**Product**
A kit for a one-joint lever-arm robot. Learners aged ten and up build it, program it and take it apart again.

**Buyer**
A supplier of class sets to schools. It tenders every year on price per set, so cost must hold up at each round.

**Volume and cost**
- 100,000 kits a year
- Works cost at most 12 euros, without controller

**What it must do**
- Lift 50 g hung at least 130 mm from the pivot
- Swing from within 5 mm of the table to upright; 90 degrees in 1 s
- Survive a blocked arm, 0.5 N m at the pivot, and being turned by hand
- Stand on a level desk with the load on and the controller aboard

**Limits**
- Length 350 mm with the arm level, controller included
- Width 110 mm; height 150 mm without controller, arm level
- Mass 200 g without controller
- At most 90 loose pieces, built by hand without tools

**Must fit**
- Our 8 mm construction system: round holes 4.9 mm, pins and cross axles 4.8 mm, studs 4.8 x 1.7 mm, pieces side by side every 8 mm. The drive must also serve in other builds.
- The buyer's controller: 110 x 72 x 50 mm, 2.9 N with links and cable, side holes on the same grid. The learner sits behind the robot and uses its top face.
- Its supply and cable: 9 V, six-contact plug with offset latch; two contacts for motor power, ground, 4.3 V and two signals. Its software expects 360 counts per turn of the arm, with direction.

**Use and safety**
- Classrooms, dry, short moves with long rests
- EN 62115 for electric toys; a blocked motor must not overheat

**Maker**
We are a plastics moulder and kit packer. The tool room can take on 32 new moulds. We have no gluing or welding line.

**Design reasoning**

**1. What the arm asks for**

I set the last rung 19 pitches out, at 152 mm. With the arm level, the load needs 0.49 N × 0.152 m = 0.075 N m. The arm itself, about 23 g centred near 80 mm, adds 0.02. The joint must therefore hold about 0.09 N m and survive 0.5.

A 90 degree swing in 1 s, half speeding up and half slowing down, needs 6.3 rad/s² and a peak of 30 rpm.

**2. The controller is the counterweight**

The front feet stand 40 mm behind the hub, which leaves the table under the arm free. The load then pulls 192 mm ahead of them. Without the controller the frame tips at about 7 g on the last rung.

- Ballast over the rear feet, 112 mm further back, would need (50 − 7) × 192 / 112 = 74 g. That makes 224 g, over the limit.
- The controller laid flat behind the motor gives 361 mm of length, also over.
- On a rack above the motor, its centre lies at least 50 mm behind the front feet and gives 2.9 × 0.050 = 0.145 N m. The missing 43 g need 0.081. The length is 314 mm.

I take the rack.

**3. A rack closed as a triangle**

Each side has a 15-hole rail, a 13-hole upright and a base. Three fixed lengths lock each other, so the top corner needs no place on the grid. The rail slopes 16.6 degrees and turns the controller's top face toward the learner. The rails are 71.9 mm over their outer faces, so a 72 mm controller rests on both.

The slope would need a friction of 0.30, which I don't trust. The controller's own links tie it to free holes in the rails.

**4. Side frames in 8 mm planes**

From the middle outward stand bricks (16 mm), base beams and rack supports (24), legs and rack rails (32) and uprights (40). The bricks carry the motor's lugs to the base beams, and a studded plate ties them from below. Four identical double-bent beams make both rear legs and both rack supports, which saves a mould.

**5. An arm in two lengths**

The 15-hole rack rail also serves as the inner arm rail, but alone it reaches only 104 mm. An 11-hole beam lapped over five holes takes it to 152.

With the arm blocked at its tip, each rail carries 237 N mm at its outer hub pin. The section through a hole has about 45 mm³, so ABS sees about 5 MPa and yields at some 40. The 50 g bend the rails by under 1 mm. ABS is cheap and stiff enough, so the beams are ABS, cored between the holes.

**6. A reduction that a hand can turn back**

A worm would hold the arm without current, but a child turning the arm would load its teeth instead of turning the motor. I use spur gears on parallel pins.

The motor is a flat brushed one, 30 × 18 mm: cheap, and good enough for short moves. It turns at 8,200 rpm free. The ratio is 4 × 3 × 2 × 2 = 48, so the arm turns at 171 rpm free, and at about 117 rpm with 0.17 N m. That torque is 1.8 times the need. Below about 26:1 the rated torque would no longer hold the load.

There is no brake, so the controller must hold the arm actively.

**7. Moulded gears, no like pair in mesh**

Moulded wheels cost a fraction of cut ones. Acetal and nylon alternate through the train, because like plastics wear each other. Nylon swells in room air, so its teeth are 0.03 mm thinner.

At 0.5 N m the hub's teeth carry 0.5 / 0.009 = 56 N over 5.5 mm of face. Toward the motor the faces narrow to 5.0, 3.6 and 2.4 mm; the first stage has 2.8. Nylon tooth roots then see up to 59 MPa, and plain nylon bears only about 45 once it is moist. So the two nylon gears nearest the hub have 30% glass, which still bears about 100 when moist. The first idler carries only 5 N and stays plain. The idlers, double gears and encoder wheel turn on six hardened 2 mm steel pins, held at both ends.

**8. A hub with two faces**

One acetal gear sits between two identical acetal discs, which snap onto it. Each disc has a cross hole and four pin holes on a 16 mm circle, so other builds can use it too.

The discs run in the ABS shells as greased journals, 21.6 mm in 21.7. At stall each carries about 30 N over 21.6 × 2.5 mm, or 0.6 MPa. Ball bearings would add cost for nothing.

**9. 360 counts a turn**

Counting at the hub would need 180 windows round a 23 mm disc, 0.4 mm apart, closer than the sensor's beams at 0.55. Instead the motor's pinion drives a 32-tooth wheel with 12 windows. It turns 48 × 10 / 32 = 15 times per hub turn. That makes 180 windows, and two edges each make 360 counts. A second beam gives direction.

**10. Shells, wires and a blocked motor**

Two ABS shells trap a carrier that holds motor, socket and encoder board. Five screws from one side close them, since we can't weld. Six leads from the socket and two from the motor pass a slot in the carrier's plate to keyed plugs under the board. No wire crosses the joint.

The motor draws 0.55 A working and 2 A stalled. A self-resetting fuse on the board holds 0.75 A and cuts off a lasting stall at full power. At part power a stall can stay below its trip current, about 1.5 A.

**11. Joints that fingers can undo**

Connector pins are acetal, because their slit prongs must spring at every use. Their lips have no square ledge, so they pull out again. Half bushes grip the axles at about 8 N. The cross axles lie loose in round holes and are held between bushes.

**Making**

- ABS beams and plate: two-plate moulds, 0.6 degrees of draft from the middle plane or foot
- Bricks: slides on both sides for the pin holes
- Acetal connector pins: three-plate moulds, gated on a flat of the collar, so the gate's stub clears the beams' recesses
- Acetal axles: two-plate moulds. ABS half bushes: split mould with two side cores
- Gears: three-plate moulds; the gates break off in dimples or on ends that stand clear, so no face needs trimming
- Shells, carrier and hub: moulded. Gear bores, pin seats and pilots are formed by ground steel, because their play is only 0.03 to 0.05 mm
- Bought: motor, steel pins, screws, optical fork, socket, connectors, capacitor. The FR4 board is reflowed

**Assembly**

1. Factory: fit socket, motor, board, plugs, encoder wheel and first idler to the carrier.
2. Lay one hub disc face down. Add the hub gear, the motor shell with its pins, the carrier and the greased gears, all from above.
3. Close with the gear shell, drive five screws, snap on the second disc.
4. Learner: pin the bricks to the motor, press on the plate, build two side frames and press them on.
5. Add rack, uprights and top axle, then the arm and its rungs.

For service, pull off the outer bushes and the plate, so that the sides can part. Four pins then free the motor unit from the bricks and four more free the arm. A blade through the windows in a disc's face frees its hooks.

**Check**

- 50 g at 130 mm or more: met by calculation, at 152 mm, 0.09 of 0.17 N m.
- Swing: met. The tip comes to 0.7 mm from the table, and the arm goes to 107 degrees. Nothing stops the hub itself, so software must.
- 90 degrees in 1 s: met by calculation. Speeding up arm and load adds about 0.01 to the 0.09 N m, of 0.17.
- Blocked arm: met by estimate at 0.5 N m, and to be tested. I put tooth roots at up to 47 MPa in acetal (yield 65) and 59 in glass-filled nylon (about 100 when moist), which leaves factors of 1.4 and 1.7. But torque follows current, and 2 A could give 0.17 × 2 / 0.55 = 0.62 N m, which leaves acetal only 1.1. The current must be limited to 1.6 A, or the teeth widened. There is no slip clutch. How fast the glass-filled nylon wears the acetal teeth has to be tested.
- Turned by hand: spur gears allow it; to be tested.
- Standing with load and controller: met by calculation. The rear feet lift if the arm is ramped harder than about 35 rad/s². The buyer must still confirm this limit and the arm's end stops in the software. Without the controller the frame tips at 7 g, or on an 8 degree slope.
- Size: met, 314 × 96 × 135 mm of 350 × 110 × 150.
- Mass: met by estimate, 150 of 200 g.
- Loose pieces: met, 81 of 90. Building without tools: to be tested with children.
- 8 mm system and cable: met, with 4.9 mm holes, 4.8 mm pins, axles and studs, and the offset-latch socket. The controller fits the rails' width and is tied on by its own links; their fit has to be tested.
- 360 counts with direction: met. Gear play leaves the arm about 4 degrees loose, an estimate to be tested.
- EN 62115 and motor heat: to be tested. Against part-power stalls the motor needs a thermal cut-out, which isn't in the model yet.
- Moulds: met, 28 of 32. No gluing or welding: met.
- 12 euros: not costed. Quotes and moulding times for 100,000 kits have to be summed before release. Moulded gears, plain bearings, a brushed motor and shared beams serve it.

design.py (build123d, millimetres) builds the pieces and their assembly, and ends with product, the parts list, where each made piece names the folder of its shop programs. Its other words: bodies: what moves as one, the first standing still; joins: how the copies of a body hold; joints: a tree, each at 0 in the pose drawn; couples: gears, screws, belts and cables; cables: drawn only; order: each copy with the way it comes from, and how far; show: about six seconds of the product at work; carries: the load of its use; yearly: how many are made in a year; spec: the ratings, loads, sizes and flows of such a product; drives: what moves each axis; tools: tool points with their payload. Part 1 of 2:

FILE: design.py
"""Lever-arm kit robot: one geared servo motor in a frame of 8 mm construction beams, swinging a ladder arm."""

from collections import namedtuple
from functools import cache
from math import acos, asin, atan2, cos, degrees, dist, pi, radians, sin, sqrt, tan

from build123d import *


PITCH = 8
DRAFT, BOSS_DRAFT = 0.6, 1.5  # walls lean from each parting
SHUT_OFF = 3  # lean of the edges at which the halves of a mould shut on each other
BEAM_H = 7.4
BEAM_W = 7.9  # along the holes
HOLE_D = 4.9  # at its waist
RECESS_D, RECESS_DEPTH, RECESS_DRAFT = 6.2, 0.8, 4
POCKET_H, POCKET_RING, POCKET_DEPTH = 5.4, 3.65, 3  # coring between two holes
SLOT_RUN = 6.6  # slot in the bent beam's diagonal, between centres
PIN_D, PIN_BORE = 4.8, 3
COLLAR_D = 5.9
GATE_FLAT = 2.55  # a flat on the collar keeps the gate's stub clear of the beams' recesses
LIP, LIP_AT = 0.4, 7.5  # springs out into the far recess; it has no square ledge, so that fingers pull the kit apart again
LONG_LIP = 0.35  # on the end that has two beams to pass
SLIT_W, SLIT_FROM = 2, 1.2
RIB_D, RIB_W = 4.98, 0.6  # friction ribs
AXLE_D, BLADE = 4.8, 1.9
GRIP, PAD_R = 0.07, 4  # two shallow pads bear on the blade tips, and the cross hole springs oval: 8 N slide a bush, 11 N an axle pin
CROSS_PLAY, CROSS_RELIEF = 0.06, 0.12  # its flanks and the other two tips stand clear
CROSS_SLIT = 1.1  # in a beam, where the wall is too stout to spring
STUD_GRIP = 0.03  # a stud is held between two walls: about 6 N each
BUSH_D, BUSH_W, BUSH_GROOVE_D, BUSH_PLAY = 7.4, 3.9, 6.4, 0.15
STUD_D, STUD_H, STUD_BORE = 4.8, 1.7, 3
BRICK_STUDS, BRICK_H, BRICK_HOLE_AT, BRICK_ROOF = 8, 9.6, 5.6, 1.2
BRICK_TUBE_D = 6.7
PLATE_STUDS, PLATE_H = 6, 3.2
PLATE_ROOF, PLATE_TUBE_D, PLATE_TUBE_FLATS = 1.1, 6.7, 6.5  # four flats on each tube make room for the studs round it

# ---- Frame and arm, in pitches from the hub along x and from the base beams up
LEG_DROP = 4
BASE_Z = LEG_DROP * PITCH + BEAM_H / 2
HUB_Z = BASE_Z + PITCH
RAIL_HOLES, UPRIGHT_HOLES, TIP_HOLES, BASE_HOLES = 15, 13, 11, 9
REAR_LEG_AT, FRONT_LEG_AT, BRICK_AT, PLATE_AT = -17, -5, -9, -12
RACK_RUNGS = (1, 4, 7, 10)  # pitches along the rack
ARM_ANGLE = 13
LAP_FROM, LAP_TO, REACH = 9, 13, 19  # pitches along the arm
SHORT_RUNG, LONG_RUNGS = 7, (11, 15, REACH)
BRICK_Y, BASE_Y, LEG_Y, UPRIGHT_Y = (n * PITCH for n in (2, 3, 4, 5))

# ---- Motor unit: origin on the hub axis, x toward the arm, y up, z toward the near side
WALL = 1.4
SEAM = 0.05  # line between two mouldings; the two shells meet on the middle plane
SLIP = 0.15  # least play of a moulded slip fit
SNUG = 0.03  # play of a pilot that places gears; like the gears' bores and the pins' seats, it is formed by ground steel and holds 0.01
CLOCK_RUN, PIN_RUN = 0.3, 0.2  # mouldings differ in length: play along the gear shell's oblong seats for one spigot and for the pins
GUIDE_PLAY = 0.25  # round the two spigots that only guide
LEAD_IN = 0.3
COVE = WALL / 2  # radius of the inside corners
BEVEL = 0.9  # on the ends of the shells' walls beside the carrier; it runs out toward the roof
CASE_R = 12  # 0.5 fuller than the hub, so that its bearing keeps a wall
CASE_HALF, CASE_EDGE = 8, 0.6
BODY_HALF, BODY_R, BODY_EDGE = 12 - SEAM, 18.3, 1
DRUM, DRUM_R, DRUM_HALF = (-64, 16), 18, 20
BULGE_R, BROW_R, BROW_FROM, BODY_BOTTOM = 10.2, 12.2, -30, -4.3
REAR_X, REAR_TOP, REAR_R = -82.5, 29.5, 2.5
REAR_FOOT = 3  # where the carrier's rear wall ends
BAND_FROM, BAND_TO, BAND_RIBS = 36, 132, 11
BAND_IN, BAND_OUT, BAND_RIB_W = 16.2, 17.6, 1.7
BLOCK_X, BLOCK_LOW, BLOCK_TOP, BLOCK_HALF = -95.5, 7, 25, 8
EAR_X, EAR_LOW, EAR_TOP, EAR_R = -93.5, 6, 15.5, 2
KEY_AT, KEY_SIZE, KEY_TIP = (-88, 10.4), (3, 1.8), 5.2  # locks the socket
NOSE_LUG, GUSSET = (-2 * PITCH, 2 * PITCH), 35
DRUM_LUG = (DRUM[0], -PITCH)  # one on each shell, between the bricks
HUB_R, HUB_FLANGE, HUB_FACE = 11.5, 8.15, 11
JOURNAL_D, JOURNAL_PLAY = 21.6, 0.1  # journal and bearing are tuned in their moulds to 0.02
HOLE_RELIEF = 3.4  # opens each pin hole to the journal, where no wall would fill
JOURNAL_END = PITCH - BEAM_W / 2 + RECESS_DEPTH  # the arm's pins snap behind it
HUB_RIM_D, HUB_WEB = 12.6, 0.9  # the hub gear is dished on both sides
DOG_T, DOG_IN, DOG_OUT, DOG_END, DOG_PLAY = 2.4, 4.8, 7.4, 9, 0.02  # four dogs drive each disc
DOG_SLOT_END, DOG_SLOT_FLOOR = 9.6, 9.6  # the floor stands clear of the gates on the dogs' ends
DOG_FOOT_W, DOG_FOOT_T = 4.2, 1  # each disc stops on the dogs' feet
HUB_DIMPLE_R, HUB_DIMPLE_D = 8.2, 2.6
HOOK_R, HOOK_W, BARB, LEDGE, HOOK_END = 3.6, 3, 0.6, 6.6, 8  # two tapered hooks hold each disc on
HOOK_WAY = 5.6  # the web is open under each barb out to here
RELEASE_IN, RELEASE_OUT, RELEASE_W = 3.15, 4.3, 2.7  # windows in the hub's face, through which a blade frees the hooks
PLATE_IN, PLATE_OUT, PLATE_FRONT = -5.1, -6.6, -53.5  # the carrier's motor plate
SHOULDER_X, SHOULDER_LOW, SHOULDER_GATE = -49.5, 18, 20.5  # the plate's shoulder takes the gate, well clear of the shells
CAN_D, CAN_L, CAN_BOSS_D, CAN_SCREWS = 30, 18, 6, 11.5
CAN_PIP, CAN_PIP_D = (0, 6.5), 1.6  # a pip on the plate lets the motor seat one way round only
SHAFT_D, SHAFT_OUT, SHAFT_FLAT = 2, 8, 1.5  # the flat drives the pinion
TAB_AT, TAB_W, TAB_T, TAB_H, WIRE_D = (5, -8), 2.5, 0.4, 3, 0.5  # motor terminals, and the legs soldered to them
SHAFT_PRESS, SHAFT_RUN, PINION_GUARD = 0.02, 0.05, 0.6
BOSS_D, BOSS_ROOM_D, END_PLAY = 4, 4.5, 0.1
GEAR_FACE, GEAR_HALF, SECOND_END = 6.1, 3.6, 5  # the last gears' hubs end short of their teeth, so that the pins' seats are deep
GEAR_PIN_L, LONG_GEAR_PIN_L, SHORT_GEAR_PIN_L = 14, 20, 10
PIN_FLOOR, LONG_PIN_FLOOR = 7.1, 9.1  # the pins are pressed down to these floors of the motor shell
FIRST_IN, FIRST_OUT, FIRST_HUB, WHEEL_HUB = -7.2, -10, -13, -7.8  # planes of the first stage
THIRD_STEP, THIRD_END, PASS = -2.5, 3.1, 0.6  # planes of the last stages, and the gap between wheels that pass
ENCODER_T = 1.2
FIRST_IDLER_DISH, DISH_1, DISH_2, DISH_3, IDLER_DISH_D = 8.4, 12.6, 7.2, 9.2, 7  # wheels are cored between hub and rim
DISH_DEPTH, IDLER_DISH_DEPTH = 1.3, 2.6
SHANK_D, SECOND_SHANK_D, SHANK_END = 7.4, 10.6, 1.8  # between wheel and pinion of the first and the second gear
GATES, DIMPLE_D, DIMPLE_DEPTH = 3, 1.5, 0.3  # each wheel's pin gates break off in dimples; these lie in its outermost face
GATE_R = {"first idler": 3.1, "encoder": 2.3, "first gear": 4.9, "second gear": 5.4, "third gear": 5.7, "last idler": 3.4}
WINDOWS, WINDOW_IN, WINDOW_OUT = 12, 3.2, 5
SCREW_D, SCREW_L, SCREW_PILOT, SCREW_HOLE, SCREW_SINK_D = 1.4, 6.5, 1.1, 1.55, 2.9
CASE_SCREWS, BROW_SCREW, BODY_SCREW = ((-12.3, 9.4), (-12.3, -9.4), (-44.5, -9)), (-44.4, 16.7), (-74, -0.9)
SCREW_SEAT, BODY_SCREW_SEAT, SCREW_BOSS_D, SINK_BOSS_D = 5, 7.9, 3.6, 4.8
SPIGOT_D, SPIGOT_L = 2.9, 3.6  # on four screw bosses; they guide the gear shell before it meets the pins, and two of them place it
PEG_D, PEG_L, PEG_CRUSH, PEG_RIB = 2.2, 2.6, 0.1, 0.5  # four crush ribs on each peg
BOARD_REAR, BOARD_STEP, BOARD_FRONT, BOARD_LOW, BOARD_T = -79.5, -77, -57.5, 7.2, 1
BOARD_W, BOARD_TONGUE = 11.8, 3.6
SLOT_WALL, REAR_SLOT, FRONT_SLOT, SLOT_CRUSH = 1.1, 3, 7, 0.08  # two ribbed slots grip the board, and a notch in the gear shell its outer edge
LEAD_D, LEAD_WAY_IN, LEAD_WAY_OUT, LEAD_WAY_FROM, LEAD_WAY_TO = 0.7, 14, 17, 227, 268  # slot in the motor plate for all leads
LEAD_MOUTH = (-71, -64.6)  # where the slot is open, so that the leads are laid in with their plugs on
CONTACT_PITCH, HEADER_RIM, HEADER_L, HEADER_H, HEADER_WALL = 1.2, 1.5, 4.5, 1.6, 0.6  # Pico-EZmate board connectors
HEADER_MOUTH, SOCKET_HEADER, MOTOR_HEADER = 5.6, (-70.4, 6), (-62.6, 2)  # from the plate; then x and contacts of each
FORK_SIZE, FORK_GAP, FORK_FLOOR = (4, 5.5, 5.2), 3, 0.7
FORK_BEAM, FORK_CHANNELS, FORK_SLIT = 3.7, 0.55, 0.3  # both beams cross the middle of the windows, a quarter of their pitch apart
SOCKET_L, SOCKET_W, SOCKET_H, SOCKET_EDGE = 11.5, 12.6, 14.6, 0.6
PLUG_W, PLUG_H, PLUG_DEPTH = 9.8, 6.8, 9.5  # 6P6C modular plug with offset latch

# ---- Gear train, 48:1 (teeth, module, profile shift, addendum, room to swell)
Teeth = namedtuple("Teeth", "z m shift addendum swell", defaults=(0, 1, 0))
PRESSURE, DEDENDUM, ROOT_ARC = radians(20), 1.3, 0.45  # depths in modules
BACKLASH = 0.05  # in each mesh; with the bearings' play, about 4 degrees at the arm
SWELL = 0.03  # each mesh has one nylon wheel, which grows in room air; its teeth are moulded so much thinner
PINION, FIRST_IDLER, ENCODER = Teeth(10, 0.4, 0.4, 0.85), Teeth(30, 0.4, -0.4, swell=SWELL), Teeth(32, 0.4, -0.4, swell=SWELL)
WHEEL_1, PINION_1 = Teeth(40, 0.4), Teeth(9, 0.6, 0.4, 0.9)
WHEEL_2, PINION_2 = Teeth(27, 0.6, -0.3, swell=SWELL), Teeth(10, 0.8, 0.25, swell=SWELL)
WHEEL_3, PINION_3 = Teeth(20, 0.8, -0.1, 0.85), Teeth(10, 0.9, 0.4, 0.95)
LAST_IDLER, HUB_GEAR = Teeth(13, 0.9, 0.3, 0.95, swell=SWELL), Teeth(20, 0.9, -0.1)
IDLER_ANGLE, SECOND_GEAR_Y = 5, 0.7


def involute(angle):
    return tan(angle) - angle


def centres(a, b):
    """Centre distance of two shifted gears."""
    want, angle = involute(PRESSURE) + 2 * tan(PRESSURE) * (a.shift + b.shift) / (a.z + b.z), PRESSURE
    for _ in range(8):
        angle -= (involute(angle) - want) / tan(angle) ** 2
    return a.m * (a.z + b.z) / 2 * cos(PRESSURE) / cos(angle)


def polar(origin, radius, angle):
    return origin[0] + radius * cos(radians(angle)), origin[1] + radius * sin(radians(angle))


def heading(a, b):
    return degrees(atan2(b[1] - a[1], b[0] - a[0]))


def apex(a, from_a, b, from_b):
    """The corner of a triangle that lies left of the line from a to b."""
    base = dist(a, b)
    return polar(a, from_a, heading(a, b) + degrees(acos((from_a**2 + base**2 - from_b**2) / (2 * from_a * base))))


def ahead(a, distance, y):
    """The point at height y that lies so far from a, toward the hub."""
    return a[0] + sqrt(distance**2 - (y - a[1]) ** 2), y


HUB = (0, 0)
AT_IDLER = polar(DRUM, centres(PINION, FIRST_IDLER), IDLER_ANGLE)
AT_ENCODER = polar(DRUM, centres(PINION, ENCODER), 180)
AT_1 = ahead(AT_IDLER, centres(FIRST_IDLER, WHEEL_1), BODY_BOTTOM + BULGE_R)
AT_2 = ahead(AT_1, centres(PINION_1, WHEEL_2), SECOND_GEAR_Y)
AT_LAST = polar(HUB, centres(LAST_IDLER, HUB_GEAR), 180)
AT_3 = apex(AT_LAST, centres(PINION_3, LAST_IDLER), AT_2, centres(PINION_2, WHEEL_3))
CASE_ROOM, BODY_ROOM, DRUM_ROOM = CASE_HALF - WALL, BODY_HALF - WALL, DRUM_HALF - WALL
CORNER = (REAR_X + REAR_R, REAR_TOP - REAR_R)
SEAT = BEAM_W / 2 - RECESS_DEPTH
LUG_IN = BODY_HALF - BEAM_W
CATCH = LEDGE + SLIP
PLATE_MID = (PLATE_IN + PLATE_OUT) / 2
BLOCK_MID = (BLOCK_LOW + BLOCK_TOP) / 2
SOCKET_BACK = BLOCK_X + SOCKET_L
BRICK_HOLES = [(k - BRICK_STUDS / 2) * PITCH for k in range(1, BRICK_STUDS)]
SCREWS = [*((at, CASE_HALF, SCREW_SEAT) for at in CASE_SCREWS), (BODY_SCREW, BODY_HALF, BODY_SCREW_SEAT), (BROW_SCREW, BODY_HALF, SCREW_SEAT)]
SPIGOTS = [*CASE_SCREWS, BROW_SCREW]
PILOT, CLOCK = CASE_SCREWS[1:]  # the spigot that centres the gear shell, and the one in an oblong seat that keeps it from turning
BROW = polar(AT_1, BULGE_R - BROW_R, BROW_FROM)
ENCODER_PLANE, FORK_X, BOARD_MID = FIRST_HUB + ENCODER_T / 2, AT_ENCODER[0], BOARD_LOW + BOARD_T / 2
SECOND_STEP, LAST_FROM = THIRD_END + PASS, THIRD_STEP + PASS
BELOW, ABOVE = (Align.CENTER, Align.CENTER, Align.MAX), (Align.CENTER, Align.CENTER, Align.MIN)


# ---- Features that several pieces share

def drafted(sketch, start, end, draft=DRAFT):
    """The sketch drawn from z = start to z = end, narrowing as it goes."""
    plane, solids = Plane((0, 0, start), z_dir=(0, 0, 1 if end > start else -1)), []
    for face in sketch.faces():
        prism = Solid.extrude(Pos(0, 0, start) * face, (0, 0, end - start))
        solids.append(prism.draft([f for f in prism.faces() if abs(f.normal_at().Z) < 0.5], plane, draft))
    return Compound(solids)


def post(at, d, start, end, draft=DRAFT):
    """A round boss or core pin along z, d across at its start."""
    plane, length = Plane((*at, start), z_dir=(0, 0, 1 if end > start else -1)), abs(end - start)
    return Solid.make_cone(d / 2, d / 2 - length * tan(radians(draft)), length, plane) if draft else Solid.make_cylinder(d / 2, length, plane)


def bore(at, d, mouth, floor, lead=LEAD_IN, draft=0):
    """A hole along z with a lead-in at its mouth."""
    return post(at, d, mouth, floor, draft) + post(at, d + 2 * lead, mouth, mouth + (lead if floor > mouth else -lead), 45)


def oblong(at, d, run, angle, mouth, floor, draft=0):
    """A seat along z that is d across and longer by run along the angle, with a lead-in at its mouth."""
    section = lambda width: Pos(*at) * Rot(0, 0, angle) * slot_outline(run, width)
    seat = drafted(section(d), mouth, floor, draft).solid() if draft else Solid.extrude(Pos(0, 0, mouth) * section(d).face(), (0, 0, floor - mouth))
    return seat + drafted(section(d + 2 * LEAD_IN), mouth, mouth + (LEAD_IN if floor > mouth else -LEAD_IN), 45).solid()


def crowned(solid, radius):
    """The solid with its top edges rounded."""
    return solid.solid().fillet(radius, solid.faces().sort_by(Axis.Z)[-1].edges())


def polygon(*points):
    with BuildSketch() as shape:
        Polygon(*points, align=None)
    return shape.sketch


def rectangle(x0, x1, y0, y1, radius=0):
    with BuildSketch() as shape:
        with Locations(((x0 + x1) / 2, (y0 + y1) / 2)):
            Rectangle(x1 - x0, y1 - y0)
        if radius:
            fillet(shape.vertices(), radius)
    return shape.sketch


def slot_outline(run, width):
    with BuildSketch() as shape:
        SlotCenterToCenter(run, width)
    return shape.sketch


def funnel(x0, x1, y0, y1, mouth, way):
    """The lead-in of a square slot that runs from its mouth toward +z (way = 1) or -z."""
    return drafted(rectangle(x0 - LEAD_IN, x1 + LEAD_IN, y0 - LEAD_IN, y1 + LEAD_IN), mouth, mouth + way * LEAD_IN, 45)


def sector(centre, radius, start, end):
    with BuildSketch() as shape:
        with BuildLine():
            arc = CenterArc(centre, radius, start, end - start)
            Polyline(arc @ 1, centre, arc @ 0)
        make_face()
    return shape.sketch


@cache
def cross():
    """Section of a cross axle."""
    with BuildSketch() as shape:
        Rectangle(PITCH, BLADE)
        Rectangle(BLADE, PITCH)
        fillet(shape.vertices().sort_by_distance((0, 0, 0))[:4], 0.3)
        Circle(AXLE_D / 2, mode=Mode.INTERSECT)
    return shape.sketch


@cache
def cross_hole():
    """Two pads grip the axle's tips along y; the thin walls at the tips along x are the springs."""
    with BuildSketch() as shape:
        Rectangle(AXLE_D + CROSS_RELIEF, BLADE + CROSS_PLAY)
        Rectangle(BLADE + CROSS_PLAY, PITCH)
        fillet(shape.vertices().sort_by_distance((0, 0, 0))[:4], 0.3)
        for s in (1, -1):
            with Locations((0, s * (PAD_R - (AXLE_D - GRIP) / 2))):
                Circle(PAD_R, mode=Mode.INTERSECT)
        fillet(shape.vertices().sort_by_distance((0, 0, 0))[-8:], 0.2)
    return shape.sketch


def recess(at, side):
    return post(at, RECESS_D, side * BEAM_W / 2, side * SEAT, RECESS_DRAFT)


@cache
def pin_hole():
    """The room for a pin through a beam's width, with a recess at each mouth."""
    with BuildPart() as room:
        for s in (1, -1):
            add([post(HUB, HOLE_D, 0, s * SEAT, -DRAFT), recess(HUB, s)])
    return room.part


@cache
def pocket_pair():
    """The waisted pockets that core a beam out between two holes, one in each face."""
    with BuildSketch() as waist:
        Rectangle(PITCH, POCKET_H)
        with GridLocations(PITCH, 0, 2, 1):
            Circle(POCKET_RING, mode=Mode.SUBTRACT)
        fillet(waist.vertices(), 0.3)
    return Compound([drafted(waist.sketch, s * BEAM_W / 2, s * (BEAM_W / 2 - POCKET_DEPTH)).solid() for s in (1, -1)])


def row(count, origin=(0, 0), angle=0):
    return [polar(origin, k * PITCH, angle) for k in range(count)]


def pockets(holes):
    return [Pos((a[0] + b[0]) / 2, (a[1] + b[1]) / 2) * Rot(0, 0, heading(a, b)) * pocket_pair() for a, b in zip(holes, holes[1:])]


def beam_bar(*corners):
    """The solid bar along a line of corners, drafted both ways from its middle."""
    with BuildSketch() as outline:
        if len(corners) == 2:
            with Locations((dist(*corners) / 2, 0)):
                SlotCenterToCenter(dist(*corners), BEAM_H)
        else:
            add(Face(Wire.make_polygon(corners, close=False).offset_2d(BEAM_H / 2)))
    return drafted(outline.sketch, 0, BEAM_W / 2).solid() + drafted(outline.sketch, 0, -BEAM_W / 2).solid()


# ---- Beams

def straight_beam(count):
    holes = row(count)
    with BuildPart() as beam:
        add(beam_bar(holes[0], holes[-1]))
        with Locations(*holes):
            add(pin_hole(), mode=Mode.SUBTRACT)
        add(pockets(holes), mode=Mode.SUBTRACT)
    return beam.part


def make_rail_beam():
    return straight_beam(RAIL_HOLES)


def make_upright_beam():
    return straight_beam(UPRIGHT_HOLES)


def make_tip_beam():
    return straight_beam(TIP_HOLES)


def make_base_beam():
    return straight_beam(BASE_HOLES)


def make_angle_beam():
    short, long = row(3, angle=180), row(LEG_DROP + 1, angle=-90)
    with BuildPart() as beam:
        add(beam_bar(short[-1], long[0], long[-1]))
        with Locations(*short[1:], *long):
            add(pin_hole(), mode=Mode.SUBTRACT)
        add(pockets(short[1:]) + pockets(long), mode=Mode.SUBTRACT)
    return beam.part


def make_bent_beam():
    long, short = row(7), row(3, (-2 * PITCH, -2 * PITCH), -90)
    with BuildPart() as beam:
        add(beam_bar(long[-1], long[0], short[0], short[-1]))
        with Locations(*long[:-1], *short[:-1]):
            add(pin_hole(), mode=Mode.SUBTRACT)
        add(pockets(long) + pockets(short), mode=Mode.SUBTRACT)
        for *_, before, end in (long, short):  # a cross hole at each end, slit into the pocket behind it
            at = Pos(*end) * Rot(0, 0, heading(end, before))
            extrude(at * cross_hole(), SEAT, both=True, mode=Mode.SUBTRACT)
            add([drafted(at * rectangle(0, PITCH / 2, -CROSS_SLIT / 2, CROSS_SLIT / 2), 0, s * BEAM_W / 2, -1) for s in (1, -1)], mode=Mode.SUBTRACT)
            add([recess(end, s) for s in (1, -1)], mode=Mode.SUBTRACT)
        for width, depth in ((HOLE_D + 0.1, BEAM_W / 2), (HOLE_D + 0.7, RECESS_DEPTH)):
            with BuildSketch(mode=Mode.PRIVATE) as slot:
                with Locations((-PITCH, -PITCH)):
                    SlotCenterToCenter(SLOT_RUN, width, rotation=45)
            add([drafted(slot.sketch, s * BEAM_W / 2, s * (BEAM_W / 2 - depth), 1) for s in (1, -1)], mode=Mode.SUBTRACT)
    return beam.part


# ---- Brick and plate

def make_brick():
    half, inner, clear = BRICK_STUDS * PITCH / 2 - 0.1, (STUD_D - STUD_GRIP) / 2, (STUD_D + SNUG) / 2
    reach = (BRICK_STUDS - 1) * PITCH / 2 + clear
    with BuildPart() as brick:
        add(drafted(rectangle(-half, half, -BEAM_W / 2, BEAM_W / 2), 0, BRICK_H))
        with BuildSketch():  # sockets for the studs of a plate, between walls and posts
            Rectangle(2 * reach, 2 * inner)
            with Locations(*[(x, 0) for x in BRICK_HOLES]):
                Circle(PITCH / 2 - clear, mode=Mode.SUBTRACT)
        extrude(amount=BRICK_HOLE_AT - BRICK_TUBE_D / 2, mode=Mode.SUBTRACT)
        gap = (PITCH - BRICK_TUBE_D) / 2
        with GridLocations(PITCH, 0, BRICK_STUDS, 1):  # cored between the tubes
            add(drafted(rectangle(-gap, gap, -inner, inner), BRICK_HOLE_AT - BRICK_TUBE_D / 2, BRICK_H - BRICK_ROOF), mode=Mode.SUBTRACT)
        with Locations(*[Location((x, 0, BRICK_HOLE_AT), (90, 0, 0)) for x in BRICK_HOLES]):
            add(pin_hole(), mode=Mode.SUBTRACT)
        with BuildSketch(Plane.XY.offset(BRICK_H)):
            with GridLocations(PITCH, 0, BRICK_STUDS, 1):
                Circle(STUD_D / 2)
                Circle(STUD_BORE / 2, mode=Mode.SUBTRACT)
        extrude(amount=STUD_H)
    return brick.part


def make_tie_plate():
    x, y = PITCH - 0.1, PLATE_STUDS * PITCH / 2 - 0.1
    with BuildPart() as plate:
        add(drafted(rectangle(-x, x, -y, y), 0, PLATE_H))
        with BuildSketch(mode=Mode.PRIVATE) as tube:
            Circle(PLATE_TUBE_D / 2)
            Rectangle(PLATE_TUBE_FLATS, PLATE_TUBE_FLATS, rotation=45, mode=Mode.INTERSECT)
        with BuildSketch():
            Rectangle(PITCH + STUD_D - STUD_GRIP, (PLATE_STUDS - 1) * PITCH + STUD_D - STUD_GRIP)
            with GridLocations(0, PITCH, 1, PLATE_STUDS - 1):
                add(tube.sketch, mode=Mode.SUBTRACT)
        extrude(amount=PLATE_H - PLATE_ROOF, mode=Mode.SUBTRACT)
        with GridLocations(0, PITCH, 1, PLATE_STUDS - 1):
            Hole(HOLE_D / 2)
        with Locations((0, 0, PLATE_H)), GridLocations(PITCH, PITCH, 2, PLATE_STUDS):
            Cylinder(STUD_D / 2, STUD_H, align=ABOVE)
        chamfer(plate.edges().group_by(Axis.Z)[-1], 0.2)
    return plate.part


# ---- Pins, axles, bushes

def gate_flat():
    """What the flat takes off a pin's collar."""
    return extrude(rectangle(-COLLAR_D, COLLAR_D, GATE_FLAT, COLLAR_D), RECESS_DEPTH, both=True, mode=Mode.PRIVATE)


@cache
def pin_end(length=1, lip=LIP):
    """Half a pin, from the middle of its collar up through so many beams."""
    last, r = (length - 1) * PITCH, PIN_D / 2
    crest, tip = last + LIP_AT, last + PITCH - 0.1
    with BuildPart() as end:
        with BuildSketch(Plane.XZ):
            Polygon((0, 0), (COLLAR_D / 2, 0), (COLLAR_D / 2, RECESS_DEPTH), (r, RECESS_DEPTH), (r, tip - 0.2), (r - 0.1, tip), (0, tip), align=None)
        revolve(axis=Axis.Z)
        add(gate_flat(), mode=Mode.SUBTRACT)
        with BuildSketch(Plane.XY.offset(RECESS_DEPTH)):  # friction ribs
            Rectangle(PITCH, RIB_W)
            Circle(RIB_D / 2, mode=Mode.INTERSECT)
        extrude(amount=crest - lip - 0.4 - RECESS_DEPTH)
        for s in (1, -1):  # each lip is a crescent, so that the closed prongs are round and pass the hole
            with BuildSketch(Plane.XZ.shift_origin((s * lip, 0, 0))):
                Polygon((0, crest - 0.6), (r - 0.6, crest - 0.6), (r, crest), (r - 0.4, tip), (0, tip), align=None)
            revolve(axis=Axis((s * lip, 0, 0), (0, 0, 1)))
        Cone(PIN_BORE / 2, PIN_BORE / 2 + 0.1 * length, tip, align=ABOVE, mode=Mode.SUBTRACT)
        with BuildSketch(Plane.XZ):  # the slit lets the two prongs close
            with Locations((0, last + SLIT_FROM + PITCH / 2)):
                SlotOverall(PITCH, SLIT_W, rotation=90)
        extrude(amount=PITCH, both=True, mode=Mode.SUBTRACT)
    return end.part


def make_friction_pin():
    with BuildPart() as pin:
        add(pin_end())
        mirror(about=Plane.XY)
    return pin.part


def make_long_pin():
    with BuildPart() as pin:
        add(pin_end(2, LONG_LIP))
        add(pin_end().mirror(Plane.XY))
    return pin.part


def axle_bar(start, end):
    with BuildPart() as bar:
        extrude(Plane.XY.offset(start) * cross(), end - start)
        with BuildPart(mode=Mode.INTERSECT):  # chamfered ends lead it into a hole
            with Locations((0, 0, start)):
                Cylinder(AXLE_D / 2 + 0.1, end - start, align=ABOVE)
            chamfer(edges().filter_by(GeomType.CIRCLE), 0.6)
    return bar.part


def make_axle_pin():
    with BuildPart() as pin:
        add(pin_end())
        Cylinder(COLLAR_D / 2, RECESS_DEPTH, align=BELOW)
        add(gate_flat(), mode=Mode.SUBTRACT)
        add(axle_bar(0.1 - PITCH, 0))
    return pin.part


def axle(length):
    return axle_bar(0.1 - length * PITCH / 2, length * PITCH / 2 - 0.1)


def make_short_rung():
    return axle(6)


def make_arm_rung():
    return axle(8)


def make_rack_rung():
    return axle(10)


def make_top_axle():
    return axle(12)


def make_half_bush():
    r, g, w = BUSH_D / 2, BUSH_GROOVE_D / 2, BUSH_W / 2
    with BuildPart() as bush:
        with BuildSketch(Plane.XZ):
            Polygon((0, -w), (r, -w), (r, 1 - w), (g, -0.4), (g, 0.4), (r, w - 1), (r, w), (0, w), align=None)
        revolve(axis=Axis.Z)
        extrude(cross_hole(), BUSH_W, both=True, mode=Mode.SUBTRACT)
        for s in (1, -1):
            add(post(HUB, AXLE_D + 0.5, s * w, s * (w - 0.4), 45), mode=Mode.SUBTRACT)
    return bush.part


# ---- Motor unit: shells and carrier

def case_outline(inset=0):
    """The narrow gear case, from the nose back into the body."""
    r, heel = CASE_R - inset, CASE_SCREWS[2]
    heel_r = CASE_R + heel[1] - inset
    with BuildSketch() as shape:
        with BuildLine():
            nose = CenterArc(HUB, r, -90, 180)
            turn = CenterArc(heel, heel_r, 225, 45)
            rise = polar(tuple(turn @ 0)[:2], 14, 135)
            Polyline(nose @ 1, (rise[0], r), rise, turn @ 0)
            Line(turn @ 1, nose @ 0)
        make_face()
    return shape.sketch


def body_outline(inset=0):
    """The pear-shaped body round the DC motor and the first stage, with its square back."""
    slope = heading(DRUM, BROW) + degrees(acos((BODY_R - BROW_R) / dist(DRUM, BROW)))
    back = 180 - degrees(asin((REAR_TOP - inset - DRUM[1]) / (BODY_R - inset)))
    with BuildSketch() as shape:
        with BuildLine():
            bulge = CenterArc(AT_1, BULGE_R - inset, -90, 90 + BROW_FROM)
            brow = CenterArc(BROW, BROW_R - inset, BROW_FROM, slope - BROW_FROM)
            crown = CenterArc(DRUM, BODY_R - inset, slope, back - slope)
            top = CenterArc(CORNER, REAR_R - inset, 90, 90)
            foot = CenterArc((CORNER[0], BODY_BOTTOM + REAR_R), REAR_R - inset, 180, 90)
            for a, b in ((brow, crown), (crown, top), (top, foot), (foot, bulge)):
                Line(a @ 1, b @ 0)
        make_face()
    return shape.sketch


def on_lug(sketch, centre, way):
    """Lays a sketch on the nose lug (way = 1) or, upside down, on a drum lug (-1)."""
    return Pos(*centre) * Rot(0, 0, 90 - 90 * way) * sketch


def lug_outline(inset=0):
    """Three holes long, with a gusset at one end; its root lies in the shell's wall."""
    r, root = BEAM_H / 2 - inset, inset - PITCH / 2 - 1.1
    with BuildSketch() as shape:
        with BuildLine():
            blunt = CenterArc((-PITCH, 0), r, 90, 90)
            sharp = CenterArc((PITCH, 0), r, GUSSET, 90 - GUSSET)
            Polyline(blunt @ 1, (-PITCH - r, root), (PITCH + (r - root * sin(radians(GUSSET))) / cos(radians(GUSSET)), root), sharp @ 0)
            Line(sharp @ 1, blunt @ 0)
        make_face()
    return shape.sketch


def gusset_pocket():
    with BuildSketch() as shape:
        Polygon((PITCH + 2.3, -3.6), (PITCH + 5.7, -3.6), (PITCH + 3.7, -0.8), align=None)
        fillet(shape.vertices(), 0.3)
    return shape.sketch


def carrier_seat():
    """What the shells leave open for the carrier's ribbed band and its rear wall. Each wall ends in a leaning bevel outside, and a land that meets the carrier."""
    top, clear = BODY_HALF + SEAM, 0.6  # clear: what the opening's edges lean in up to the roof
    brow = polar(polar(DRUM, BODY_R, BAND_FROM), BEVEL, BAND_FROM - 90)
    band = polygon(DRUM, *(polar(brow, run, BAND_FROM - 45) for run in (-3, 2)), polar(DRUM, 28, 70), polar(DRUM, 28, BAND_TO + degrees((clear - 0.1) / BAND_OUT)))
    foot = (REAR_X - clear, REAR_FOOT - BEVEL - clear)
    rear = polygon(foot, polar(foot, 5, 45), DRUM, (DRUM[0], 38), (foot[0], 38))
    bevelled = [drafted(band, 0, top, SHUT_OFF), drafted(rear, 0, BODY_ROOM, SHUT_OFF)]
    lands = [drafted(sector(DRUM, BODY_R, BAND_FROM, 60), 0, top), drafted(rectangle(REAR_X, DRUM[0], REAR_FOOT, DRUM[1]), 0, BODY_ROOM)]
    return bevelled + lands


def shell_rooms():
    rooms = drafted(case_outline(WALL), 0, CASE_ROOM), drafted(body_outline(WALL), 0, BODY_ROOM), post(DRUM, 2 * (DRUM_R - WALL), 0, DRUM_ROOM)
    return [crowned(room, COVE) for room in rooms]


@cache
def shell_half():
    """All that the two shells share, built from the seam toward +z."""
    nose_holes, drum_holes = (row(3, (x - PITCH, y)) for x, y in (NOSE_LUG, DRUM_LUG))
    with BuildPart() as shell:
        add(crowned(drafted(case_outline(), 0, CASE_HALF), CASE_EDGE))
        add(crowned(drafted(body_outline(), 0, BODY_HALF), BODY_EDGE))
        add(crowned(post(DRUM, 2 * DRUM_R, BODY_ROOM, DRUM_HALF), BODY_EDGE))
        add(drafted(on_lug(lug_outline(), NOSE_LUG, 1), 0, BEAM_W / 2))
        add(drafted(on_lug(lug_outline(), DRUM_LUG, -1), LUG_IN, BODY_HALF))
        with BuildSketch(mode=Mode.PRIVATE) as ear:  # covers the socket's key
            add(rectangle(EAR_X, REAR_X + 1.2, EAR_LOW, EAR_TOP))
            fillet(ear.vertices().group_by(Axis.X)[0], EAR_R)
        add(drafted(ear.sketch, BLOCK_HALF + SEAM, BODY_HALF))
        add(shell_rooms(), mode=Mode.SUBTRACT)
        add(carrier_seat(), mode=Mode.SUBTRACT)
        add(drafted(rectangle(EAR_X + WALL, REAR_X + 1, EAR_LOW + WALL, EAR_TOP - WALL, 0.6), BLOCK_HALF, BODY_ROOM), mode=Mode.SUBTRACT)
        (kx, ky), (kw, kh) = KEY_AT, KEY_SIZE
        key = drafted(rectangle(kx - kw / 2, kx + kw / 2, ky - kh / 2, ky + kh / 2), BODY_ROOM, KEY_TIP).solid()
        add(key.chamfer(LEAD_IN, None, key.edges().group_by(Axis.Z)[0]))
        with BuildSketch(Plane((*CORNER, BODY_ROOM))):  # ribbed peg into the carrier
            for angle in (0, 90):
                Rectangle(2 * PEG_D, PEG_RIB, rotation=angle)
            Circle((PEG_D + PEG_CRUSH) / 2, mode=Mode.INTERSECT)
            Circle((PEG_D - SLIP) / 2)
        extrude(amount=-PEG_L)
        # plain bearing of the hub: the nose's wall runs on as a ring, clear of the bosses behind it
        add(post(HUB, 2 * CASE_R, CASE_ROOM, JOURNAL_END + 0.2, 0) & drafted(case_outline(0.5), 0, CASE_ROOM).solid())
        add(bore(HUB, JOURNAL_D + JOURNAL_PLAY, CASE_HALF, 0, draft=-DRAFT), mode=Mode.SUBTRACT)
        # lugs: pin holes, and coring between them
        for holes, z in ((nose_holes, 0), (drum_holes, PITCH)):
            add([Pos(*at, z) * pin_hole() for at in holes] + [Pos(0, 0, z) * p for p in pockets(holes)], mode=Mode.SUBTRACT)
        for centre, way, face, depth in ((NOSE_LUG, 1, BEAM_W / 2, -1), (DRUM_LUG, -1, BODY_HALF, -1), (DRUM_LUG, -1, LUG_IN, 1)):
            add(drafted(on_lug(gusset_pocket(), centre, way), face, face + depth * POCKET_DEPTH), mode=Mode.SUBTRACT)
    return shell.part


def brow_boss(d):
    """The boss of the screw between bulge and drum, which merges with the sloping wall."""
    return post(BROW_SCREW, d, BODY_ROOM, 0) & drafted(body_outline(WALL / 2), 0, BODY_ROOM).solid()


def make_motor_shell():
    seats = [*((at, CASE_ROOM, GEAR_HALF, PIN_FLOOR) for at in (AT_2, AT_3, AT_LAST)), (AT_1, BODY_ROOM, GEAR_FACE, LONG_PIN_FLOOR)]
    with BuildPart() as shell:
        add(shell_half())
        add([post(at, SCREW_BOSS_D, CASE_ROOM, 0) for at in CASE_SCREWS] + [brow_boss(SCREW_BOSS_D)])
        for at in SPIGOTS:
            spigot = post(at, SPIGOT_D, 0, -SPIGOT_L)
            add(spigot.chamfer(LEAD_IN, None, spigot.edges().group_by(Axis.Z)[0]))
        add([bore(at, SCREW_PILOT, -SPIGOT_L, SCREW_L - SCREW_SEAT + 1, 0.15, DRAFT) for at in SPIGOTS], mode=Mode.SUBTRACT)
        add(post(BODY_SCREW, SCREW_BOSS_D, BODY_ROOM, PLATE_IN))
        add(drafted(rectangle(BODY_SCREW[0] - 1.2, BODY_SCREW[0] + 1.2, BODY_BOTTOM + 0.7, BODY_SCREW[1]), BODY_ROOM, 0))  # ties that boss to the wall
        add(bore(BODY_SCREW, SCREW_PILOT, PLATE_IN, PLATE_IN + SCREW_L, draft=DRAFT), mode=Mode.SUBTRACT)
        for at, room, hub, floor in seats:  # the gear pins are pressed in
            add(post(at, BOSS_D, room, hub + END_PLAY))
            add(bore(at, SHAFT_D - SHAFT_PRESS, hub + END_PLAY, floor), mode=Mode.SUBTRACT)
    return shell.part


def make_gear_shell():
    # The pins' seats are oblong, along the case or toward the peg that places the carrier; their flanks bear the teeth's drive
    seats = [(AT_2, CASE_ROOM, SECOND_END, PIN_FLOOR, 0), *((at, CASE_ROOM, GEAR_HALF, PIN_FLOOR, 0) for at in (AT_3, AT_LAST))]
    seats += [(AT_1, BODY_ROOM, -WHEEL_HUB, LONG_GEAR_PIN_L - LONG_PIN_FLOOR + SLIP, 0)]
    seats += [(at, DRUM_ROOM, -FIRST_HUB, SHORT_GEAR_PIN_L - PLATE_IN + SLIP, heading(at, CORNER)) for at in (AT_IDLER, AT_ENCODER)]
    edge, top = BOARD_W - PLATE_OUT, BOARD_LOW + BOARD_T
    with BuildPart() as shell:
        add(shell_half())
        add([post(at, SINK_BOSS_D, CASE_ROOM, 0) for at in CASE_SCREWS] + [brow_boss(SINK_BOSS_D)])
        add(post(BODY_SCREW, SINK_BOSS_D, BODY_ROOM, -PLATE_OUT))
        for at, face, seat in SCREWS:
            add([post(at, SCREW_HOLE, seat, 0, -1), post(at, SCREW_SINK_D, seat, face, -DRAFT)], mode=Mode.SUBTRACT)
        add(bore(PILOT, SPIGOT_D + SNUG, 0, SPIGOT_L + SLIP, draft=DRAFT), mode=Mode.SUBTRACT)
        add(oblong(CLOCK, SPIGOT_D + SNUG, CLOCK_RUN, heading(CLOCK, PILOT), 0, SPIGOT_L + SLIP, DRAFT), mode=Mode.SUBTRACT)
        add([bore(at, SPIGOT_D + GUIDE_PLAY, 0, SPIGOT_L + SLIP, draft=DRAFT) for at in SPIGOTS if at not in (PILOT, CLOCK)], mode=Mode.SUBTRACT)
        for at, room, hub, floor, angle in seats:  # it slips over the pins' free ends
            add(post(at, BOSS_D, room, hub + END_PLAY))
            add(oblong(at, SHAFT_D + SNUG, PIN_RUN, angle, hub + END_PLAY, floor), mode=Mode.SUBTRACT)
        add([post(at, SHAFT_D - 0.4, -FIRST_HUB, DRUM_ROOM, BOSS_DRAFT) for at in (AT_IDLER, AT_ENCODER)], mode=Mode.SUBTRACT)  # cores the two tall bosses out
        add(post(DRUM, BOSS_D + 0.4, DRUM_ROOM, PINION_GUARD - FIRST_HUB, BOSS_DRAFT))  # keeps the pinion from walking off its shaft
        add(post(DRUM, SHAFT_D + 0.4, PINION_GUARD - FIRST_HUB, DRUM_ROOM, BOSS_DRAFT), mode=Mode.SUBTRACT)
        # notched rib over the board's outer edge, beside the fork
        add(drafted(rectangle(FORK_X - WALL / 2, FORK_X + WALL / 2, BOARD_LOW - SLOT_WALL, top + SLOT_WALL), DRUM_ROOM, edge - 1))
        notch = (FORK_X - WALL, FORK_X + WALL, BOARD_LOW - SEAM, top + SEAM)
        add([drafted(rectangle(*notch), edge - 1, edge + SEAM), funnel(*notch, edge - 1, 1)], mode=Mode.SUBTRACT)
        mirror(about=Plane.XY, mode=Mode.REPLACE)
    return shell.part


def socket_room():
    """The pocket for the socket and the window for its leads, both open to the rear."""
    with BuildPart() as room:
        with BuildSketch(Plane.YZ.offset(BLOCK_X)):
            with Locations((BLOCK_MID, 0)):
                Rectangle(SOCKET_H + SLIP + 0.25, SOCKET_W + SLIP + 0.25)
        extrude(amount=SOCKET_L, taper=DRAFT)
        fillet([e for e in room.edges() if e.center().X > BLOCK_X + 1], COVE)
        with BuildSketch(Plane.YZ.offset(BLOCK_X)):  # lead-in
            with Locations((BLOCK_MID, 0)):
                RectangleRounded(SOCKET_H + SLIP + 0.25 + 2 * LEAD_IN, SOCKET_W + SLIP + 0.25 + 2 * LEAD_IN, COVE + LEAD_IN)
        extrude(amount=2 * LEAD_IN, taper=45)
        with BuildSketch(Plane.YZ.offset(SOCKET_BACK)):
            with Locations((BLOCK_MID, 0)):
                RectangleRounded(SOCKET_H - 2, 2 * -PLATE_IN - 0.6, COVE)
        extrude(amount=REAR_X + 2 + COVE - SOCKET_BACK, taper=DRAFT)
    return room.part


def lead_way():
    """The slot through which the leads pass the motor plate, open toward its lower edge."""
    with BuildSketch() as shape:
        add(sector(DRUM, LEAD_WAY_OUT, LEAD_WAY_FROM, LEAD_WAY_TO))
        with Locations(DRUM):
            Circle(LEAD_WAY_IN, mode=Mode.SUBTRACT)
        add(rectangle(*LEAD_MOUTH, BODY_BOTTOM, DRUM[1] - LEAD_WAY_IN - 1))
    return shape.sketch


@cache
def board_posts():
    """Two slotted posts on the motor plate; a crush rib in each wall grips the board."""
    half, grip = (BOARD_T + SLIP) / 2, (BOARD_T - SLOT_CRUSH) / 2
    slot = (BOARD_REAR - SLIP / 2, BOARD_FRONT + SLIP / 2, BOARD_MID - half, BOARD_MID + half)
    with BuildPart() as posts:
        for x0, x1, rib, length in ((REAR_X + 1, BOARD_REAR + 1, BOARD_REAR + 0.5, REAR_SLOT), (BOARD_FRONT - 1, BOARD_FRONT + 1.2, BOARD_FRONT - 0.5, FRONT_SLOT)):
            mouth = PLATE_OUT - length
            with BuildPart():
                add(drafted(rectangle(x0, x1, slot[2] - SLOT_WALL, slot[3] + SLOT_WALL), PLATE_OUT, mouth))
                add(drafted(rectangle(*slot), PLATE_OUT, mouth, -DRAFT), mode=Mode.SUBTRACT)
                add([post((rib, BOARD_MID + s * (grip + 0.3)), 0.6, PLATE_OUT, mouth, 0) for s in (1, -1)])
                add(funnel(*slot[:2], BOARD_MID - grip, BOARD_MID + grip, mouth, 1), mode=Mode.SUBTRACT)
    return posts.part


def plate_root(wall):
    """Section of the coves on both sides of the motor plate, where it meets a wall that stands at x = wall."""
    with BuildSketch() as shape:
        add(rectangle(wall + SEAM - COVE, wall + SLIP, PLATE_OUT - COVE, PLATE_IN + COVE))
        with Locations((wall + SEAM - COVE, PLATE_OUT - COVE), (wall + SEAM - COVE, PLATE_IN + COVE)):
            Circle(COVE, mode=Mode.SUBTRACT)
    return Plane.XZ * shape.sketch


def make_carrier():
    both = lambda sketch, half: [drafted(sketch, PLATE_MID, s * half) for s in (1, -1)]
    with BuildPart() as carrier:
        with BuildSketch(mode=Mode.PRIVATE) as band:
            add(sector(DRUM, BAND_OUT, BAND_FROM + 0.6, BAND_TO - 0.6))
            with Locations(DRUM):
                Circle(BAND_IN, mode=Mode.SUBTRACT)
        add(both(band.sketch, BODY_HALF))
        with BuildSketch(mode=Mode.PRIVATE) as ribs:
            with Locations(DRUM), PolarLocations(BAND_OUT, BAND_RIBS, BAND_FROM + 4.5, BAND_TO - BAND_FROM):
                RectangleRounded(2 * (BODY_R - BAND_OUT), BAND_RIB_W, 0.4)
        add(both(ribs.sketch, BODY_HALF))
        with BuildSketch(mode=Mode.PRIVATE) as back:
            add(rectangle(REAR_X, DRUM[0] - 10.9, REAR_FOOT + 0.15, REAR_TOP))
            fillet(back.vertices().group_by(Axis.X)[0].sort_by(Axis.Y)[-1], REAR_R)
            add(rectangle(REAR_X + WALL + 0.1, 0, 0, REAR_TOP - WALL - 0.1), mode=Mode.SUBTRACT)
        add(both(back.sketch, BODY_ROOM))
        add([post(CORNER, 2 * REAR_R - 0.4, PLATE_MID, s * BODY_ROOM) for s in (1, -1)])
        with BuildSketch(mode=Mode.PRIVATE) as block:
            add(rectangle(BLOCK_X, REAR_X + 0.5, BLOCK_LOW, BLOCK_TOP))
            fillet(block.vertices().group_by(Axis.X)[0], 0.8)
        add(both(block.sketch, BLOCK_HALF))
        with BuildSketch(Plane.XY.offset(PLATE_OUT)):  # motor plate
            add(body_outline(WALL + 0.2))
            add(rectangle(REAR_X + 0.5, DRUM[0], REAR_FOOT + 0.5, REAR_TOP - 1))
            add(sector(DRUM, BAND_IN + 0.6, BAND_FROM + 0.8, BAND_TO))
            add([rectangle(PLATE_FRONT, 0, -20, SHOULDER_LOW, COVE), rectangle(SHOULDER_X, 0, -20, REAR_TOP)], mode=Mode.SUBTRACT)
            add(lead_way(), mode=Mode.SUBTRACT)
            with Locations(DRUM), GridLocations(0, 2 * CAN_SCREWS, 1, 2):
                Circle(1.1, mode=Mode.SUBTRACT)
            with Locations(BODY_SCREW):
                Circle(SCREW_HOLE / 2 + 0.1, mode=Mode.SUBTRACT)
        extrude(amount=PLATE_IN - PLATE_OUT)
        revolve(Pos(*DRUM) * Rot(0, 0, BAND_FROM + 2) * plate_root(BAND_IN), Axis((*DRUM, 0), (0, 0, 1)), BAND_TO - BAND_FROM - 3)
        extrude(Pos(REAR_X + WALL + 0.1, REAR_FOOT + 1) * Rot(0, 0, 180) * plate_root(0), CORNER[1] - REAR_FOOT - 2, (0, 1, 0))
        add(bore(DRUM, CAN_BOSS_D + SNUG, PLATE_IN, PLATE_OUT), mode=Mode.SUBTRACT)
        add(post((DRUM[0] + CAN_PIP[0], DRUM[1] + CAN_PIP[1]), CAN_PIP_D, PLATE_IN, PLATE_IN + 1, 10))
        add(board_posts())
        for at in (AT_IDLER, AT_ENCODER):
            add(post(at, BOSS_D, PLATE_OUT, FIRST_IN + END_PLAY))
            add(bore(at, SHAFT_D - SHAFT_PRESS, FIRST_IN + END_PLAY, PLATE_IN), mode=Mode.SUBTRACT)
        add([bore(CORNER, PEG_D, s * BODY_ROOM, s * (BODY_ROOM - PEG_L - 0.4)) for s in (1, -1)], mode=Mode.SUBTRACT)
        add(post(CORNER, PEG_D - 0.1, BODY_ROOM, PLATE_MID + 2), mode=Mode.SUBTRACT)  # cores the corner out
        add(socket_room(), mode=Mode.SUBTRACT)
        key_way = [KEY_AT[k] + s * (KEY_SIZE[k] + SLIP) / 2 for k in (0, 1) for s in (-1, 1)]
        extrude(rectangle(*key_way), BLOCK_HALF, both=True, mode=Mode.SUBTRACT)
        add([funnel(*key_way, s * BLOCK_HALF, -s) for s in (1, -1)], mode=Mode.SUBTRACT)
    return carrier.part


# ---- Motor unit: gears and hub

def toothed(teeth, start, end):
    """Involute teeth with round roots from z = start to z = end, the first on +x."""
    pitch = teeth.m * teeth.z / 2
    base, tip, root = pitch * cos(PRESSURE), pitch + teeth.m * (teeth.addendum + teeth.shift), pitch - teeth.m * (DEDENDUM - teeth.shift)
    thick = pi / 2 + 2 * teeth.shift * tan(PRESSURE) - (BACKLASH / 2 + teeth.swell) / teeth.m
    half = lambda r: degrees(thick / teeth.z + involute(PRESSURE) - involute(acos(min(base / r, 1))))
    heel, step, outline = root + ROOT_ARC * teeth.m, 360 / teeth.z, []
    foot = base if base > heel + 0.1 else heel
    for k in range(teeth.z):
        on = lambda r, side, tooth=k: polar(HUB, r, tooth * step + side * half(r))
        for side in (-1, 1):
            outline.append(Edge.make_three_point_arc(on(foot, side), on((foot + tip) / 2, side), on(tip, side)))
            if foot > heel:
                outline.append(Edge.make_line(on(heel, side), on(foot, side)))
        outline += [Edge.make_line(on(tip, -1), on(tip, 1)), Edge.make_three_point_arc(on(heel, 1), polar(HUB, root, (k + 0.5) * step), on(heel, -1, k + 1))]
    return Solid.extrude(Pos(0, 0, start) * Face(Wire(outline)), (0, 0, end - start))


def dish(outer, face, floor):
    """The ring that cores a wheel out between hub and rim."""
    return post(HUB, outer, face, floor, 0) - post(HUB, BOSS_D, face, floor, 0)


def running_bore(start, end):
    """The bore that runs on a gear pin, with a lead-in at each end."""
    return [bore(HUB, SHAFT_D + SHAFT_RUN, mouth, (start + end) / 2) for mouth in (start, end)]


def gate_spots(gear):
    return [polar(HUB, GATE_R[gear], 360 * k / GATES) for k in range(GATES)]


def dimples(gear, face, way):
    """The hollows in which the gates break off, in a face that looks toward +z (way = 1) or -z."""
    return [post(at, DIMPLE_D, face, face - way * DIMPLE_DEPTH, 15) for at in gate_spots(gear)]


def shaft_end(less=0):
    """Section of the rotor shaft at its flat; with less = SHAFT_PRESS, of the pinion's bore."""
    with BuildSketch() as shape:
        Circle((SHAFT_D - less) / 2)
        add(rectangle(SHAFT_FLAT - (SHAFT_D + less) / 2, SHAFT_D, -SHAFT_D, SHAFT_D), mode=Mode.SUBTRACT)
        fillet(shape.vertices().group_by(Axis.X)[-1], 0.35)
    return shape.sketch

def make_pinion():
    with BuildPart() as gear:
        add(toothed(PINION, FIRST_HUB, FIRST_IN))
        extrude(shaft_end(SHAFT_PRESS), DRUM_HALF, both=True, mode=Mode.SUBTRACT)
        chamfer(gear.faces().sort_by(Axis.Z)[-1].inner_wires()[0].edges(), LEAD_IN)
    return gear.part


def make_first_idler():
    with BuildPart() as gear:
        add(toothed(FIRST_IDLER, FIRST_OUT, FIRST_IN))
        add(post(HUB, BOSS_D, FIRST_OUT, FIRST_HUB, 0))
        add(dish(FIRST_IDLER_DISH, FIRST_OUT, FIRST_OUT + DISH_DEPTH), mode=Mode.SUBTRACT)
        add(running_bore(FIRST_HUB, FIRST_IN) + dimples("first idler", FIRST_IN, 1), mode=Mode.SUBTRACT)
    return gear.part


def make_encoder_wheel():
    with BuildPart() as wheel:
        add(toothed(ENCODER, FIRST_HUB, FIRST_HUB + ENCODER_T))
        add(post(HUB, BOSS_D, ENCODER_PLANE, FIRST_IN))
        with BuildSketch(Plane.XY.offset(ENCODER_PLANE)):
            with PolarLocations(0, WINDOWS):
                add(sector(HUB, WINDOW_OUT, -90 / WINDOWS, 90 / WINDOWS))
            Circle(WINDOW_IN, mode=Mode.SUBTRACT)
        extrude(amount=ENCODER_T, both=True, mode=Mode.SUBTRACT)
        add(running_bore(FIRST_HUB, FIRST_IN) + dimples("encoder", FIRST_HUB, -1), mode=Mode.SUBTRACT)
    return wheel.part


def make_first_gear():
    with BuildPart() as gear:
        add(toothed(WHEEL_1, FIRST_OUT, FIRST_IN))
        add(post(HUB, DISH_1, FIRST_IN, FIRST_IN - DISH_DEPTH, 0), mode=Mode.SUBTRACT)
        add(post(HUB, SHANK_D, FIRST_IN - DISH_DEPTH, SECOND_STEP - PASS, 1))  # reaches past the DC motor into the gear case
        add(toothed(PINION_1, SECOND_STEP - PASS, GEAR_FACE))
        add(post(HUB, BOSS_ROOM_D, FIRST_OUT, WHEEL_HUB), mode=Mode.SUBTRACT)
        add(running_bore(WHEEL_HUB, GEAR_FACE) + dimples("first gear", FIRST_OUT, -1), mode=Mode.SUBTRACT)
    return gear.part


def make_second_gear():
    with BuildPart() as gear:
        add(toothed(WHEEL_2, SECOND_STEP, GEAR_FACE))
        add(post(HUB, SECOND_SHANK_D, SECOND_STEP, SHANK_END, 5))
        add(toothed(PINION_2, -GEAR_FACE, SHANK_END))
        add([post(HUB, DISH_2, GEAR_FACE, GEAR_HALF), post(HUB, BOSS_ROOM_D, -GEAR_FACE, -SECOND_END)], mode=Mode.SUBTRACT)
        add(running_bore(-SECOND_END, GEAR_HALF) + dimples("second gear", GEAR_FACE, 1), mode=Mode.SUBTRACT)
    return gear.part


def make_third_gear():
    with BuildPart() as gear:
        add(toothed(WHEEL_3, -GEAR_FACE, THIRD_STEP))
        add(toothed(PINION_3, THIRD_STEP, THIRD_END))
        add(post(HUB, BOSS_D, THIRD_END, GEAR_HALF, 0))
        add(post(HUB, DISH_3, -GEAR_FACE, -GEAR_HALF, 20), mode=Mode.SUBTRACT)
        add(running_bore(-GEAR_HALF, GEAR_HALF) + dimples("third gear", -GEAR_FACE, -1), mode=Mode.SUBTRACT)
    return gear.part


def make_last_idler():
    with BuildPart() as gear:
        add(toothed(LAST_IDLER, LAST_FROM, GEAR_HALF))
        add(post(HUB, BOSS_D, LAST_FROM, -GEAR_HALF))
        add(dish(IDLER_DISH_D, LAST_FROM, LAST_FROM + IDLER_DISH_DEPTH), mode=Mode.SUBTRACT)
        add(running_bore(-GEAR_HALF, GEAR_HALF) + dimples("last idler", GEAR_HALF, 1), mode=Mode.SUBTRACT)
    return gear.part


def round_hub(sketch, count, angle=0):
    """Copies of a sketch, evenly spaced round the hub's axis."""
    return Sketch([(Rot(0, 0, angle + 360 * k / count) * sketch).face() for k in range(count)])


def hook_taper(end):
    """The wedge that bounds a pair of hooks, from the web's far face upward."""
    return drafted(rectangle(-HOOK_WAY, HOOK_WAY, -HOOK_W / 2, HOOK_W / 2), -HUB_WEB, end, SHUT_OFF).solid()


def on_side(shape, side):
    """Stands a shape on the hub gear's near side (1) or, crosswise to that, on its far side (-1)."""
    return Rot(0, 0, 45 - 45 * side) * Rot(90 - 90 * side, 0, 0) * shape


def hook_ways(side):
    """The room under the two barbs of one side, through which the mould forms them."""
    return [on_side(way, side) for way in (hook_taper(CATCH) - post(HUB, 2 * HOOK_R, -HUB_WEB, CATCH, 0)).solids()]


@cache
def hook_pair():
    """Two springy arms that rise from the hub gear's web, barbs outward."""
    r = HOLE_D / 2
    with BuildPart() as hooks:
        with BuildSketch(Plane.XZ):
            Polygon((r, 0), (HOOK_R, 0), (HOOK_R, CATCH), (HOOK_R + BARB, CATCH), (HOOK_R + BARB, CATCH + 0.2), (HOOK_R - 0.1, HOOK_END), (r + 0.1, HOOK_END), align=None)
        revolve(axis=Axis.Z)
        add(hook_taper(HOOK_END), mode=Mode.INTERSECT)
    return hooks.part


def make_hub_gear():
    dogs = round_hub(rectangle(DOG_IN, DOG_OUT, -DOG_T / 2, DOG_T / 2, 0.5), 4, 45)
    feet = round_hub(rectangle(DOG_OUT - DOG_FOOT_T, DOG_OUT, -DOG_FOOT_W / 2, DOG_FOOT_W / 2, 0.3), 4, 45)
    with BuildPart() as gear:
        add(toothed(HUB_GEAR, -GEAR_HALF, GEAR_HALF))
        add([post(HUB, HUB_RIM_D, s * GEAR_HALF, s * HUB_WEB, BOSS_DRAFT) for s in (1, -1)], mode=Mode.SUBTRACT)
        Hole(HOLE_D / 2, HUB_FACE)  # an axle passes from one disc to the other
        for s in (1, -1):
            add(hook_ways(s), mode=Mode.SUBTRACT)
            add(on_side(hook_pair(), s))
            add([drafted(dogs, 0, s * DOG_END), drafted(feet, s * GEAR_HALF, s * JOURNAL_END)])
        chamfer([e for k in (0, -1) for e in gear.edges().group_by(Axis.Z)[k]], LEAD_IN)
    return gear.part


def dog_slots(more=0):
    """Radial slots, which centre a disc on its dogs and core it out; they follow the dogs' draft."""
    half = (DOG_T + DOG_PLAY) / 2 - JOURNAL_END * tan(radians(DRAFT)) + more
    return round_hub(rectangle(DOG_IN - 0.1 - more, DOG_SLOT_END + more, -half, half, 0.3), 4, 45)


def release_windows():
    """Their floors are the ledges that the hooks catch on."""
    return drafted(round_hub(rectangle(RELEASE_IN, RELEASE_OUT, -RELEASE_W / 2, RELEASE_W / 2), 4), BODY_HALF, LEDGE)


def make_hub_disc():
    flange, j = HUB_FLANGE, JOURNAL_D / 2
    with BuildPart() as disc:
        with BuildSketch(Plane.XZ):
            Polygon((0, JOURNAL_END), (j - 0.3, JOURNAL_END), (j, JOURNAL_END + 0.3), (j, flange), (HUB_R, flange), (HUB_R, HUB_FACE - 0.6), (HUB_R - 0.8, HUB_FACE), (0, HUB_FACE), align=None)
        revolve(axis=Axis.Z)
        with BuildSketch(Plane.XY.offset(HUB_FACE - 0.6)):  # raised cross that the arm's rails bear on
            for angle in (0, 90):
                SlotCenterToCenter(2 * PITCH, BEAM_H, rotation=angle)
        extrude(amount=BODY_HALF - HUB_FACE + 0.6)
        with Locations((0, 0, PITCH)), PolarLocations(PITCH, 4):
            add(pin_hole(), mode=Mode.SUBTRACT)
        with PolarLocations(j, 4):
            add(drafted(rectangle(-2, 2, -HOLE_RELIEF / 2, HOLE_RELIEF / 2), JOURNAL_END, flange, 1), mode=Mode.SUBTRACT)
        extrude(cross_hole(), BODY_HALF, mode=Mode.SUBTRACT)
        add(post(HUB, 2 * HOOK_R + SLIP + 0.1, JOURNAL_END, flange), mode=Mode.SUBTRACT)  # room for the hooks
        add(release_windows(), mode=Mode.SUBTRACT)
        add(drafted(dog_slots(), JOURNAL_END, DOG_SLOT_FLOOR), mode=Mode.SUBTRACT)
        add(post(polar(HUB, HUB_DIMPLE_R, 45), HUB_DIMPLE_D, HUB_FACE, HUB_FACE - DIMPLE_DEPTH, 45), mode=Mode.SUBTRACT)  # gate dimple; the gate itself is at the rim
    return disc.part
